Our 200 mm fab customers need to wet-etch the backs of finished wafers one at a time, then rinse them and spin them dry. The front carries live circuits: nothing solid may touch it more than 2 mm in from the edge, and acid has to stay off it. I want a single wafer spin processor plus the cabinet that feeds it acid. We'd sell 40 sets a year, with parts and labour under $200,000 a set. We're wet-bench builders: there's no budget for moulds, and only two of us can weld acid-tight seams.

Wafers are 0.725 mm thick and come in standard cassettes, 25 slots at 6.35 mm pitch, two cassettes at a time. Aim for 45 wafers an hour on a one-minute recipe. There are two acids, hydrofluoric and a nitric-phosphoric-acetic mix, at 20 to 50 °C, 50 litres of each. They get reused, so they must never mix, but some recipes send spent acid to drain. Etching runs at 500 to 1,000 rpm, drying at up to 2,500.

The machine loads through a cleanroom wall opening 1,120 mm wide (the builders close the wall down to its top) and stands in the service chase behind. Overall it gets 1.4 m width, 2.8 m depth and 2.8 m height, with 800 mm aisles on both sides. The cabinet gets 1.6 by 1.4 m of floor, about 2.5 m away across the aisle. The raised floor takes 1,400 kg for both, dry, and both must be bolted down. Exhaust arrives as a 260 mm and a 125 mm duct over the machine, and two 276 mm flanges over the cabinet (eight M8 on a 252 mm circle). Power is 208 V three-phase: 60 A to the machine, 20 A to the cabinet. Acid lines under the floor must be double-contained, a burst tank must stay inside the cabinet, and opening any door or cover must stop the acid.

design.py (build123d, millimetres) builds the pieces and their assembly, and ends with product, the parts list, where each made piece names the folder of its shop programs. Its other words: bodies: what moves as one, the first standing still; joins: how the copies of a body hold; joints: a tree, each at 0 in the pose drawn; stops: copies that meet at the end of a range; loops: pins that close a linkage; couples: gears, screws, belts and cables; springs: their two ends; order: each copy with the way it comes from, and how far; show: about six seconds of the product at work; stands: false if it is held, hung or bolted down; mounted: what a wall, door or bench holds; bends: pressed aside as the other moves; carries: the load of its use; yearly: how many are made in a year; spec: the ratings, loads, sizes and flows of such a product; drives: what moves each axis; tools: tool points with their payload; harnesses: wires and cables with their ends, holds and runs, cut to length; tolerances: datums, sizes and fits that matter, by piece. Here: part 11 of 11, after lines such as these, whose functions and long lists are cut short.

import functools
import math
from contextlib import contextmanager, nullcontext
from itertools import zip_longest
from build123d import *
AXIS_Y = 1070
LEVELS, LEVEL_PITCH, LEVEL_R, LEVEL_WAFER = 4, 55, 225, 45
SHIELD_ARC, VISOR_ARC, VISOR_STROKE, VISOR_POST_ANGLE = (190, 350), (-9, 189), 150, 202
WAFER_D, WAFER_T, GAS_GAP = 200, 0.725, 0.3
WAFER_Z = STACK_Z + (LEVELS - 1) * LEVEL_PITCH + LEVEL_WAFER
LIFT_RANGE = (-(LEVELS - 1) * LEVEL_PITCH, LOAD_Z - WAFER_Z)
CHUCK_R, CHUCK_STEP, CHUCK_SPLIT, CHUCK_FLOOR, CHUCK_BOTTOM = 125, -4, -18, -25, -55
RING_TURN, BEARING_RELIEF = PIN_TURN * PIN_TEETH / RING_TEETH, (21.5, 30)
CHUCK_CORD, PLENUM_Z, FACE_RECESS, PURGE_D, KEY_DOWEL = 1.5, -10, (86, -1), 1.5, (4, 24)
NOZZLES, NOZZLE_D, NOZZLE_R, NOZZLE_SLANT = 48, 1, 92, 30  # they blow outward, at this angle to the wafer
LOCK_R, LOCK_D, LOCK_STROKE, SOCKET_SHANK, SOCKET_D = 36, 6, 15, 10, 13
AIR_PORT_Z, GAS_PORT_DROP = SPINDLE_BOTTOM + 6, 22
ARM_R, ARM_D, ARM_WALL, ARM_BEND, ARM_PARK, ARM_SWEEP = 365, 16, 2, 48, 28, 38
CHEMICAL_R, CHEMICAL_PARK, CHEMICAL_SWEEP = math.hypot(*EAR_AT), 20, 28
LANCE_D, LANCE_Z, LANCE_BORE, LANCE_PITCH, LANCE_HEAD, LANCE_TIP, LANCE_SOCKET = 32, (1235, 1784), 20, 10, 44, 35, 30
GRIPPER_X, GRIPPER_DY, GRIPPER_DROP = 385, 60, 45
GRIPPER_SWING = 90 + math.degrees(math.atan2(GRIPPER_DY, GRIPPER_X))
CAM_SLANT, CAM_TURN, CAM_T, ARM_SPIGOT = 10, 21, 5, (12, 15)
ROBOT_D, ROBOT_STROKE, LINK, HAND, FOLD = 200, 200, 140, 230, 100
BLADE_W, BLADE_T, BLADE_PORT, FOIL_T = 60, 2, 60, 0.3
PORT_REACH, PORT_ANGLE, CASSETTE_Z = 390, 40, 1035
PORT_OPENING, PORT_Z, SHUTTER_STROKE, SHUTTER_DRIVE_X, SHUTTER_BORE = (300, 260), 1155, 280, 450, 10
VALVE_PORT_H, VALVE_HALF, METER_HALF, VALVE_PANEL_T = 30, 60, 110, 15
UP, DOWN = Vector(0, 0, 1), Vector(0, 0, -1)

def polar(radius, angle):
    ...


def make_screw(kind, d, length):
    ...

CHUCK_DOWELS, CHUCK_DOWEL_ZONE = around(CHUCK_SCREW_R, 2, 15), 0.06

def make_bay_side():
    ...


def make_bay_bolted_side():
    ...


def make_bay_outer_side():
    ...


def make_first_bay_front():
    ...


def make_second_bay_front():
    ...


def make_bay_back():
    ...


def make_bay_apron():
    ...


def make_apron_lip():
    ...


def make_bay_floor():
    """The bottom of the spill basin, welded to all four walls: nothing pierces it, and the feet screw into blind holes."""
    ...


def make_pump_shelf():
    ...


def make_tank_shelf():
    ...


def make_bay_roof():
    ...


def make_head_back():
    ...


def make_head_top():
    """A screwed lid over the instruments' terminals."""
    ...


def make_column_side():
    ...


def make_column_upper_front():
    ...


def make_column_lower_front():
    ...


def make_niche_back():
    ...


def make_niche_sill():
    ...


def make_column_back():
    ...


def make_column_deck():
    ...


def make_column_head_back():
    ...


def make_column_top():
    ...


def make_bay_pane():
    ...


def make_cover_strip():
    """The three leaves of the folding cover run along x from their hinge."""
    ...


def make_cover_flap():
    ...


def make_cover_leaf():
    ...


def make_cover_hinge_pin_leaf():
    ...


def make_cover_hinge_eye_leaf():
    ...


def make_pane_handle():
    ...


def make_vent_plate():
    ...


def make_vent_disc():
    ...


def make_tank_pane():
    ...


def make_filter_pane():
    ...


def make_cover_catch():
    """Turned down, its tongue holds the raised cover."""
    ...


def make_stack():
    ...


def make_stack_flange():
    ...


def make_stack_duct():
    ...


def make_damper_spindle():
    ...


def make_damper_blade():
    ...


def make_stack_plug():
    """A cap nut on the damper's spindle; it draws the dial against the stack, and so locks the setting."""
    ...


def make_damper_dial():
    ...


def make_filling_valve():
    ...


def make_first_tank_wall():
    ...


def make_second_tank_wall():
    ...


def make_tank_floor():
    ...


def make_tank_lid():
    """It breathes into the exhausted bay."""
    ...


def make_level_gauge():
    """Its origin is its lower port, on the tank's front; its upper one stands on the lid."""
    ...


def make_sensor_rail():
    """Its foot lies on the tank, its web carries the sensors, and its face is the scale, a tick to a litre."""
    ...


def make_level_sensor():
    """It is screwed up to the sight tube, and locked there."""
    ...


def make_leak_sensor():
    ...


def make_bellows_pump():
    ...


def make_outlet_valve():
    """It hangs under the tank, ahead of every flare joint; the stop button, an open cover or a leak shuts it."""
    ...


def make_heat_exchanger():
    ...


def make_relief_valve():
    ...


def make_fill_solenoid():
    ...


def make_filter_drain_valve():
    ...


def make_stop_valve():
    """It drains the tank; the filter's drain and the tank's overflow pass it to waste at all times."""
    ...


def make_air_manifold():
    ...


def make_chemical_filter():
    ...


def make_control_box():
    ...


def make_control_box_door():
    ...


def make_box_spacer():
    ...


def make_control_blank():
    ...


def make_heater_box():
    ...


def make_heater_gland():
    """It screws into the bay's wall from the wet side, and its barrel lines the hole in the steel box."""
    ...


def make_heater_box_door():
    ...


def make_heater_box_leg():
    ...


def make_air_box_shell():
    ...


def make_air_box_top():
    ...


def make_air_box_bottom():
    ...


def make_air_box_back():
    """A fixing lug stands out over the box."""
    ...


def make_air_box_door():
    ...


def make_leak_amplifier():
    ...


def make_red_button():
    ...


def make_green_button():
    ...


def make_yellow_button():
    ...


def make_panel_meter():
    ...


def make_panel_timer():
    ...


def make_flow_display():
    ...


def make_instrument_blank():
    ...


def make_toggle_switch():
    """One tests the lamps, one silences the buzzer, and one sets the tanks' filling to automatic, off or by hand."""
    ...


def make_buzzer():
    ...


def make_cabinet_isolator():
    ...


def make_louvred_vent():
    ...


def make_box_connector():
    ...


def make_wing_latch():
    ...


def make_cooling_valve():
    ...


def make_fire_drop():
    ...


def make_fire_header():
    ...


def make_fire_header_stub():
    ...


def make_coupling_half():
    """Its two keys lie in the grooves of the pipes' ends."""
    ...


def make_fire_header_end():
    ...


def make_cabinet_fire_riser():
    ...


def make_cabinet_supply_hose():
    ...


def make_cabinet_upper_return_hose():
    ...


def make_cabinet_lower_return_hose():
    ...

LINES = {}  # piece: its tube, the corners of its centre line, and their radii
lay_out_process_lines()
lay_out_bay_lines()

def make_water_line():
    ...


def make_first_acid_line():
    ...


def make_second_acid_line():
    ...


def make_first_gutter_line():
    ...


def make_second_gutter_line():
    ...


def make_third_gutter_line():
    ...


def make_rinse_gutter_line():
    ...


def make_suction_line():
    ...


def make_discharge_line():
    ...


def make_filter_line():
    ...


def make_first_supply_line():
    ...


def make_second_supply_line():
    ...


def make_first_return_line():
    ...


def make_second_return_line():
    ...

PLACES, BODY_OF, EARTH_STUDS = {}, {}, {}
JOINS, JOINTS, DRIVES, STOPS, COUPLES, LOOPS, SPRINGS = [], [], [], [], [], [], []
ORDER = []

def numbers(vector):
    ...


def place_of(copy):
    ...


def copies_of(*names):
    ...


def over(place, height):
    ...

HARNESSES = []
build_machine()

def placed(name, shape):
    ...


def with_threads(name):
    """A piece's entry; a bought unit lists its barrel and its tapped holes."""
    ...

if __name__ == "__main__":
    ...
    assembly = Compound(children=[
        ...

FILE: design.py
        *placed("Bay side", make_bay_side()),  # Bay side
        *placed("Bay bolted side", make_bay_bolted_side()),  # Bay bolted side
        *placed("Bay outer side", make_bay_outer_side()),  # Bay outer side
        *placed("First bay front", make_first_bay_front()),  # First bay front
        *placed("Second bay front", make_second_bay_front()),  # Second bay front
        *placed("Bay back", make_bay_back()),  # Bay back
        *placed("Bay apron", make_bay_apron()),  # Bay apron
        *placed("Apron lip", make_apron_lip()),  # Apron lip
        *placed("Bay floor", make_bay_floor()),  # Bay floor
        *placed("Pump shelf", make_pump_shelf()),  # Pump shelf
        *placed("Tank shelf", make_tank_shelf()),  # Tank shelf
        *placed("Bay roof", make_bay_roof()),  # Bay roof
        *placed("Head back", make_head_back()),  # Head back
        *placed("Head top", make_head_top()),  # Head top
        *placed("Column side", make_column_side()),  # Column side
        *placed("Column upper front", make_column_upper_front()),  # Column upper front
        *placed("Column lower front", make_column_lower_front()),  # Column lower front
        *placed("Niche back", make_niche_back()),  # Niche back
        *placed("Niche sill", make_niche_sill()),  # Niche sill
        *placed("Column back", make_column_back()),  # Column back
        *placed("Column deck", make_column_deck()),  # Column deck
        *placed("Column head back", make_column_head_back()),  # Column head back
        *placed("Column top", make_column_top()),  # Column top
        *placed("Bay pane", make_bay_pane()),  # Bay pane
        *placed("Cover strip", make_cover_strip()),  # Cover strip
        *placed("Cover flap", make_cover_flap()),  # Cover flap
        *placed("Cover leaf", make_cover_leaf()),  # Cover leaf
        *placed("Cover hinge pin leaf", make_cover_hinge_pin_leaf()),  # Cover hinge pin leaf
        *placed("Cover hinge eye leaf", make_cover_hinge_eye_leaf()),  # Cover hinge eye leaf
        *placed("Pane handle", make_pane_handle()),  # Pane handle
        *placed("Vent plate", make_vent_plate()),  # Vent plate
        *placed("Vent disc", make_vent_disc()),  # Vent disc
        *placed("Tank pane", make_tank_pane()),  # Tank pane
        *placed("Filter pane", make_filter_pane()),  # Filter pane
        *placed("Cover catch", make_cover_catch()),  # Cover catch
        *placed("Stack", make_stack()),  # Stack
        *placed("Stack flange", make_stack_flange()),  # Stack flange
        *placed("Stack duct", make_stack_duct()),  # Stack duct
        *placed("Damper spindle", make_damper_spindle()),  # Damper spindle
        *placed("Damper blade", make_damper_blade()),  # Damper blade
        *placed("Stack plug", make_stack_plug()),  # Stack plug
        *placed("Damper dial", make_damper_dial()),  # Damper dial
        *placed("Filling valve", make_filling_valve()),  # Filling valve
        *placed("First tank wall", make_first_tank_wall()),  # First tank wall
        *placed("Second tank wall", make_second_tank_wall()),  # Second tank wall
        *placed("Tank floor", make_tank_floor()),  # Tank floor
        *placed("Tank lid", make_tank_lid()),  # Tank lid
        *placed("Level gauge", make_level_gauge()),  # Level gauge
        *placed("Sensor rail", make_sensor_rail()),  # Sensor rail
        *placed("Level sensor", make_level_sensor()),  # Level sensor
        *placed("Leak sensor", make_leak_sensor()),  # Leak sensor
        *placed("Bellows pump", make_bellows_pump()),  # Bellows pump
        *placed("Outlet valve", make_outlet_valve()),  # Outlet valve
        *placed("Heat exchanger", make_heat_exchanger()),  # Heat exchanger
        *placed("Relief valve", make_relief_valve()),  # Relief valve
        *placed("Fill solenoid", make_fill_solenoid()),  # Fill solenoid
        *placed("Filter drain valve", make_filter_drain_valve()),  # Filter drain valve
        *placed("Stop valve", make_stop_valve()),  # Stop valve
        *placed("Air manifold", make_air_manifold()),  # Air manifold
        *placed("Chemical filter", make_chemical_filter()),  # Chemical filter
        *placed("Control box", make_control_box()),  # Control box
        *placed("Control box door", make_control_box_door()),  # Control box door
        *placed("Box spacer", make_box_spacer()),  # Box spacer
        *placed("Control blank", make_control_blank()),  # Control blank
        *placed("Heater box", make_heater_box()),  # Heater box
        *placed("Heater gland", make_heater_gland()),  # Heater gland
        *placed("Heater box door", make_heater_box_door()),  # Heater box door
        *placed("Heater box leg", make_heater_box_leg()),  # Heater box leg
        *placed("Air box shell", make_air_box_shell()),  # Air box shell
        *placed("Air box top", make_air_box_top()),  # Air box top
        *placed("Air box bottom", make_air_box_bottom()),  # Air box bottom
        *placed("Air box back", make_air_box_back()),  # Air box back
        *placed("Air box door", make_air_box_door()),  # Air box door
        *placed("Leak amplifier", make_leak_amplifier()),  # Leak amplifier
        *placed("Red button", make_red_button()),  # Red button
        *placed("Green button", make_green_button()),  # Green button
        *placed("Yellow button", make_yellow_button()),  # Yellow button
        *placed("Panel meter", make_panel_meter()),  # Panel meter
        *placed("Panel timer", make_panel_timer()),  # Panel timer
        *placed("Flow display", make_flow_display()),  # Flow display
        *placed("Instrument blank", make_instrument_blank()),  # Instrument blank
        *placed("Toggle switch", make_toggle_switch()),  # Toggle switch
        *placed("Buzzer", make_buzzer()),  # Buzzer
        *placed("Cabinet isolator", make_cabinet_isolator()),  # Cabinet isolator
        *placed("Louvred vent", make_louvred_vent()),  # Louvred vent
        *placed("Box connector", make_box_connector()),  # Box connector
        *placed("Wing latch", make_wing_latch()),  # Wing latch
        *placed("Cooling valve", make_cooling_valve()),  # Cooling valve
        *placed("Fire drop", make_fire_drop()),  # Fire drop
        *placed("Fire header", make_fire_header()),  # Fire header
        *placed("Fire header stub", make_fire_header_stub()),  # Fire header stub
        *placed("Coupling half", make_coupling_half()),  # Coupling half
        *placed("Fire header end", make_fire_header_end()),  # Fire header end
        *placed("Cabinet fire riser", make_cabinet_fire_riser()),  # Cabinet fire riser
        *placed("Cabinet supply hose", make_cabinet_supply_hose()),  # Cabinet supply hose
        *placed("Cabinet upper return hose", make_cabinet_upper_return_hose()),  # Cabinet upper return hose
        *placed("Cabinet lower return hose", make_cabinet_lower_return_hose()),  # Cabinet lower return hose
        *placed("Water line", make_water_line()),  # Water line
        *placed("First acid line", make_first_acid_line()),  # First acid line
        *placed("Second acid line", make_second_acid_line()),  # Second acid line
        *placed("First gutter line", make_first_gutter_line()),  # First gutter line
        *placed("Second gutter line", make_second_gutter_line()),  # Second gutter line
        *placed("Third gutter line", make_third_gutter_line()),  # Third gutter line
        *placed("Rinse gutter line", make_rinse_gutter_line()),  # Rinse gutter line
        *placed("Suction line", make_suction_line()),  # Suction line
        *placed("Discharge line", make_discharge_line()),  # Discharge line
        *placed("Filter line", make_filter_line()),  # Filter line
        *placed("First supply line", make_first_supply_line()),  # First supply line
        *placed("Second supply line", make_second_supply_line()),  # Second supply line
        *placed("First return line", make_first_return_line()),  # First return line
        *placed("Second return line", make_second_return_line()),  # Second return line
        *placed("Button screw M3x10", make_screw("Button", 3, 10)),  # Button screw M3x10
        *placed("Button screw M4x10", make_screw("Button", 4, 10)),  # Button screw M4x10
        *placed("Button screw M4x16", make_screw("Button", 4, 16)),  # Button screw M4x16
        *placed("Button screw M5x10", make_screw("Button", 5, 10)),  # Button screw M5x10
        *placed("Button screw M6x12", make_screw("Button", 6, 12)),  # Button screw M6x12
        *placed("Button screw M6x20", make_screw("Button", 6, 20)),  # Button screw M6x20
        *placed("Button screw M6x60", make_screw("Button", 6, 60)),  # Button screw M6x60
        *placed("Cap screw M4x30", make_screw("Cap", 4, 30)),  # Cap screw M4x30
        *placed("Cap screw M5x20", make_screw("Cap", 5, 20)),  # Cap screw M5x20
        *placed("Cap screw M6x30", make_screw("Cap", 6, 30)),  # Cap screw M6x30
        *placed("Cap screw M8x100", make_screw("Cap", 8, 100)),  # Cap screw M8x100
        *placed("Cap screw M8x30", make_screw("Cap", 8, 30)),  # Cap screw M8x30
        *placed("Countersunk screw M4x12", make_screw("Countersunk", 4, 12)),  # Countersunk screw M4x12
        *placed("Countersunk screw M4x16", make_screw("Countersunk", 4, 16)),  # Countersunk screw M4x16
        *placed("Countersunk screw M4x30", make_screw("Countersunk", 4, 30)),  # Countersunk screw M4x30
        *placed("Countersunk screw M5x20", make_screw("Countersunk", 5, 20)),  # Countersunk screw M5x20
        *placed("Hexagon screw M10x30", make_screw("Hexagon", 10, 30)),  # Hexagon screw M10x30
        *placed("Hexagon screw M8x20", make_screw("Hexagon", 8, 20)),  # Hexagon screw M8x20
        *placed("Set screw M6x12", make_screw("Set", 6, 12)),  # Set screw M6x12
    ])


def unlocked(*doors):
    return {f"{name} {which} lock": 90 for name in doors for which in ("lower", "upper")}


def inside(copy, point):
    return numbers((place_of(copy) * Pos(point)).position)


def at_floor(name):
    """Just inside the end of a line that leaves by a containment hose."""
    first, *_, last = LINES[name][1]
    return inside(f"{name}-1", last - first + UP * 5)


def robot_at(heading, reach):
    """Joint values that put the middle of the blade at that heading and distance from the robot's axis."""
    fold = math.degrees(math.acos((reach - HAND) / (2 * LINK))) - FOLD
    return {"robot shoulder": round(heading - 90 + fold, 2), "robot elbow": round(-2 * fold, 2), "robot wrist": round(fold, 2)}


# Supplies and what they feed; the harnesses follow this list.
#   208 V three-phase 60 A: flexible conduit > cable cover > main breaker > terminals on the left rack > branch breakers; 16 mm2.
#   Earth: welded studs on the frame, the rack, the cable cover and each steel box; a strap to each steel door;
#     cabinet's earth terminals > heat sink of each solid-state relay > its heater.
#   200 V: branch breaker > contactor > 48 V 10 A supply, robot controller (600 W; a screened power cable and a signal cable to the robot),
#     two servo drives (spin 750 W, lift 400 W with brake; screened motor cables, and encoder cables); 2.5 mm2.
#   208 V ahead of the contactor: branch breaker > both fan filter modules and the 24 V 20 A supply; 2.5 mm2.
#   48 V: axis drive > chemical arm lift and turn, rinse and dry arm steppers, four gripper actuators.
#   24 V, four outputs fused at 5 A: machine controller, touch screen, ioniser controller, meters, annunciator, valve island,
#     vacuum valve and its switch.
#   Safety loop, 24 V, two channels: eight door switches, exhaust meters, sump sensor, key switch > interlock board; with three stop buttons
#     > safety relay > contactor, the valve island's coils and dump valve, and the cabinet's safety relay.
#     The robot stands still while a shutter is open. Two rack door switches > safety relay > shunt trip of the main breaker.
#   Nitrogen: a shut-off valve and a regulator each > gas controller > chuck; > dispense valve > dry arm (PFA 3/8, then 8).
#   House vacuum > latching valve, which vents the blade to let go > robot > blade.
#   Air 0.6 MPa: shut-off valve > regulator > valve island > visor and its lock release, shutters, locking rod, finger actuators,
#     dispense and acid valves, purge jet of the racks' bay (PU 4 and 6).
#   Chemical cabinet: 208 V, fused at 20 A in the building, by its own conduit into the heater box;
#     isolator > breaker > contactor > two solid-state relays > heaters (1.8 kW each);
#     breaker > 24 V supply and controller in the control box > buttons, fill switch, meters, level and leak sensors;
#     stop button, cover and pane switches, leak amplifier > safety relay > heater contactor, pump, fill and tank outlet solenoids;
#     two shut-off valves and regulators in the air box > solenoid manifolds > four bellows pumps.
product = {
    "name": "Single wafer spin processor",
    "yearly": 40,
    "pieces": {name: with_threads(name) for name in PLACES},
    "bodies": {body: [copy for copy in BODY_OF if BODY_OF[copy] == body] for body in dict.fromkeys(BODY_OF.values())},
    "joins": JOINS,
    "joints": JOINTS,
    "stops": STOPS,
    "couples": COUPLES,
    "loops": LOOPS,
    "springs": SPRINGS,
    "bends": [[f"{name} box seal-1", f"{name} box door-1"] for name in ("Power", "Heater", "Control")] + [
        list(met) for met in zip(copies_of("Partition seal"), copies_of("Lift door"))],
    "drives": DRIVES,
    "tools": [
        {"on": "Chuck top-1", "at": [0, AXIS_Y, WAFER_Z], "payload_kg": 0.1},
        {"on": "Blade-1", "at": numbers((place_of("Blade-1") * Pos(HAND, 0, BLADE_T)).position), "payload_kg": 0.1},
        *[{"on": head, "at": numbers(over(place_of(head), -GRIPPER_DROP).position), "payload_kg": 0.1} for head in copies_of("Gripper body")],
    ],
    "harnesses": HARNESSES,
    "carries": [*[{"on": [nest], "newtons": 20} for nest in copies_of("Cassette nest")],
                *[{"on": [floor], "newtons": 850} for floor in copies_of("Tank floor")]],  # 60 l of acid
    "order": ORDER,

    # The shelf's dowel holes are reamed through the carriage at assembly; the chuck's are blind, and are held to position
    "tolerances": {
        "together": [["Lift carriage", "Spindle shelf"]],
        **{name: {"features": [{"at": numbers(Vector(*point, CHUCK_SPLIT + z)), "position": CHUCK_DOWEL_ZONE} for point in CHUCK_DOWELS]}
           for name, z in (("Chuck base", -5), ("Chuck top", 5))},
    },
    "stands": False,
    # The floor holds the anchored feet of both cabinets, and the free-standing guard
    "mounted": copies_of("Anchor block", "Levelling foot", "Hose guard"),
    "show": [
        {"move": {"right shutter": SHUTTER_STROKE, **unlocked("right chamber door", "right gripper door")}, "seconds": 0.4},
        {"move": {"right shutter": 0, "right chamber door": 95, "right gripper door": 80}, "seconds": 0.5},
        {"move": {"chuck lift": -2 * LEVEL_PITCH, "chemical arm": CHEMICAL_PARK, **robot_at(90 - PORT_ANGLE, 182), "robot lift": 17},
         "seconds": 0.7},
        {"move": {"spin": 720, "chemical arm lift": -270, **robot_at(90 - PORT_ANGLE, PORT_REACH)}, "seconds": 0.8},
        {"move": {"spin": 1440, "chemical arm": CHEMICAL_SWEEP, **robot_at(90 - PORT_ANGLE, 182)}, "seconds": 0.7},
        {"move": {"spin": 1800, "chemical arm lift": 0, "chuck lift": 0, **robot_at(-30, 182)}, "seconds": 0.6},
        {"move": {"spin": 2160, "chemical arm": 0}, "seconds": 0.4},
        {"move": {"spin": 2520, "rinse arm": ARM_PARK, "left gripper flip": 180}, "seconds": 0.6},
        {"move": {"spin": 2880, "rinse arm": 0}, "seconds": 0.3},
        {"move": {"spin": 3240, "dry arm": ARM_PARK}, "seconds": 0.4},
        {"move": {"spin": 3600, "dry arm": 0, "visor": VISOR_STROKE, "right fingers": CAM_TURN}, "seconds": 0.5},
        {"move": {"right gripper swing": round(GRIPPER_SWING, 2), "locking rod": LOCK_STROKE}, "seconds": 0.7},
        {"move": {"spin": 3600 + RING_TURN, "chuck pins": RING_TURN}, "seconds": 0.2},
        {"move": {"chuck lift": LIFT_RANGE[1]}, "seconds": 0.5},
    ],
    "spec": {
        "grams": 1100000,
        "wafer": WAFER_D, "rpm": 3000, "volts": 208, "watts": 8000, "bar": 3, "range_c": [20, 60],
        "meets": ["HF", "HNO3", "H3PO4", "acetic acid"],
        "wetted": copies_of("Chuck top", "Edge ring", "Pin shaft", "Level ring", "Chamber floor", "Chamber wall", "Chamber lid", "Drain stub",
                            "Nozzle", "Lance", "Drip tray", "Tank floor", "First tank wall", "Second tank wall", "Tank lid", *LINES),
        "loads": [{"joint": "spin", "newton_metres": 2.4},
                  *[{"in": line, "bar": 3} for line in copies_of("Water line", "First acid line", "Discharge line")]],
        "flows": [
            {"of": "water", "bar": 2.5, "in": inside("Water tube-1", UP * 5), "out": inside("Dispense valve-1", (VALVE_HALF - 5, 0, VALVE_PORT_H)),
             "open": {"water valve": 0}, "shut": {"water valve": 90}, "bore": 4},
            {"of": "water", "bar": 2.5, "in": inside("Nozzle-2", UP * 3), "out": inside("Nozzle-1", UP * 3), "bore": 3},
            {"of": "acid", "bar": 3, "in": inside("Outlet valve-1", DOWN * 10), "out": at_floor("First supply line"), "bore": 6},
            {"of": "acid", "bar": 3, "in": at_floor("First acid line"), "out": inside("Acid valve-1", (VALVE_HALF - 5, 0, VALVE_PORT_H)),
             "bore": 4},
            {"of": "acid", "bar": 3, "in": inside("Lance-1", (0, LANCE_PITCH / 2, LANCE_TIP - 3)),
             "out": inside("Lance-1", (0, LANCE_PITCH / 2, 3)), "bore": 3},
            {"of": "nitrogen", "bar": 2, "in": inside("Nozzle-4", UP * 3), "out": inside("Nozzle-3", UP * 3), "bore": 3},
            {"of": "nitrogen", "bar": 0.3, "in": inside("Gas feed cap-1", (*polar(15, 300), -GAS_PORT_DROP)),
             "out": inside("Chuck top-1", (NOZZLE_R - 20, 0, PLENUM_Z - 1)), "bore": NOZZLE_D},
        ],
        "mates": [["Edge ring-1", "wafer pocket 200"], ["Cassette-1", "wafer slots 200"], ["Wafer-1", "wafer 200"]],
    },
}
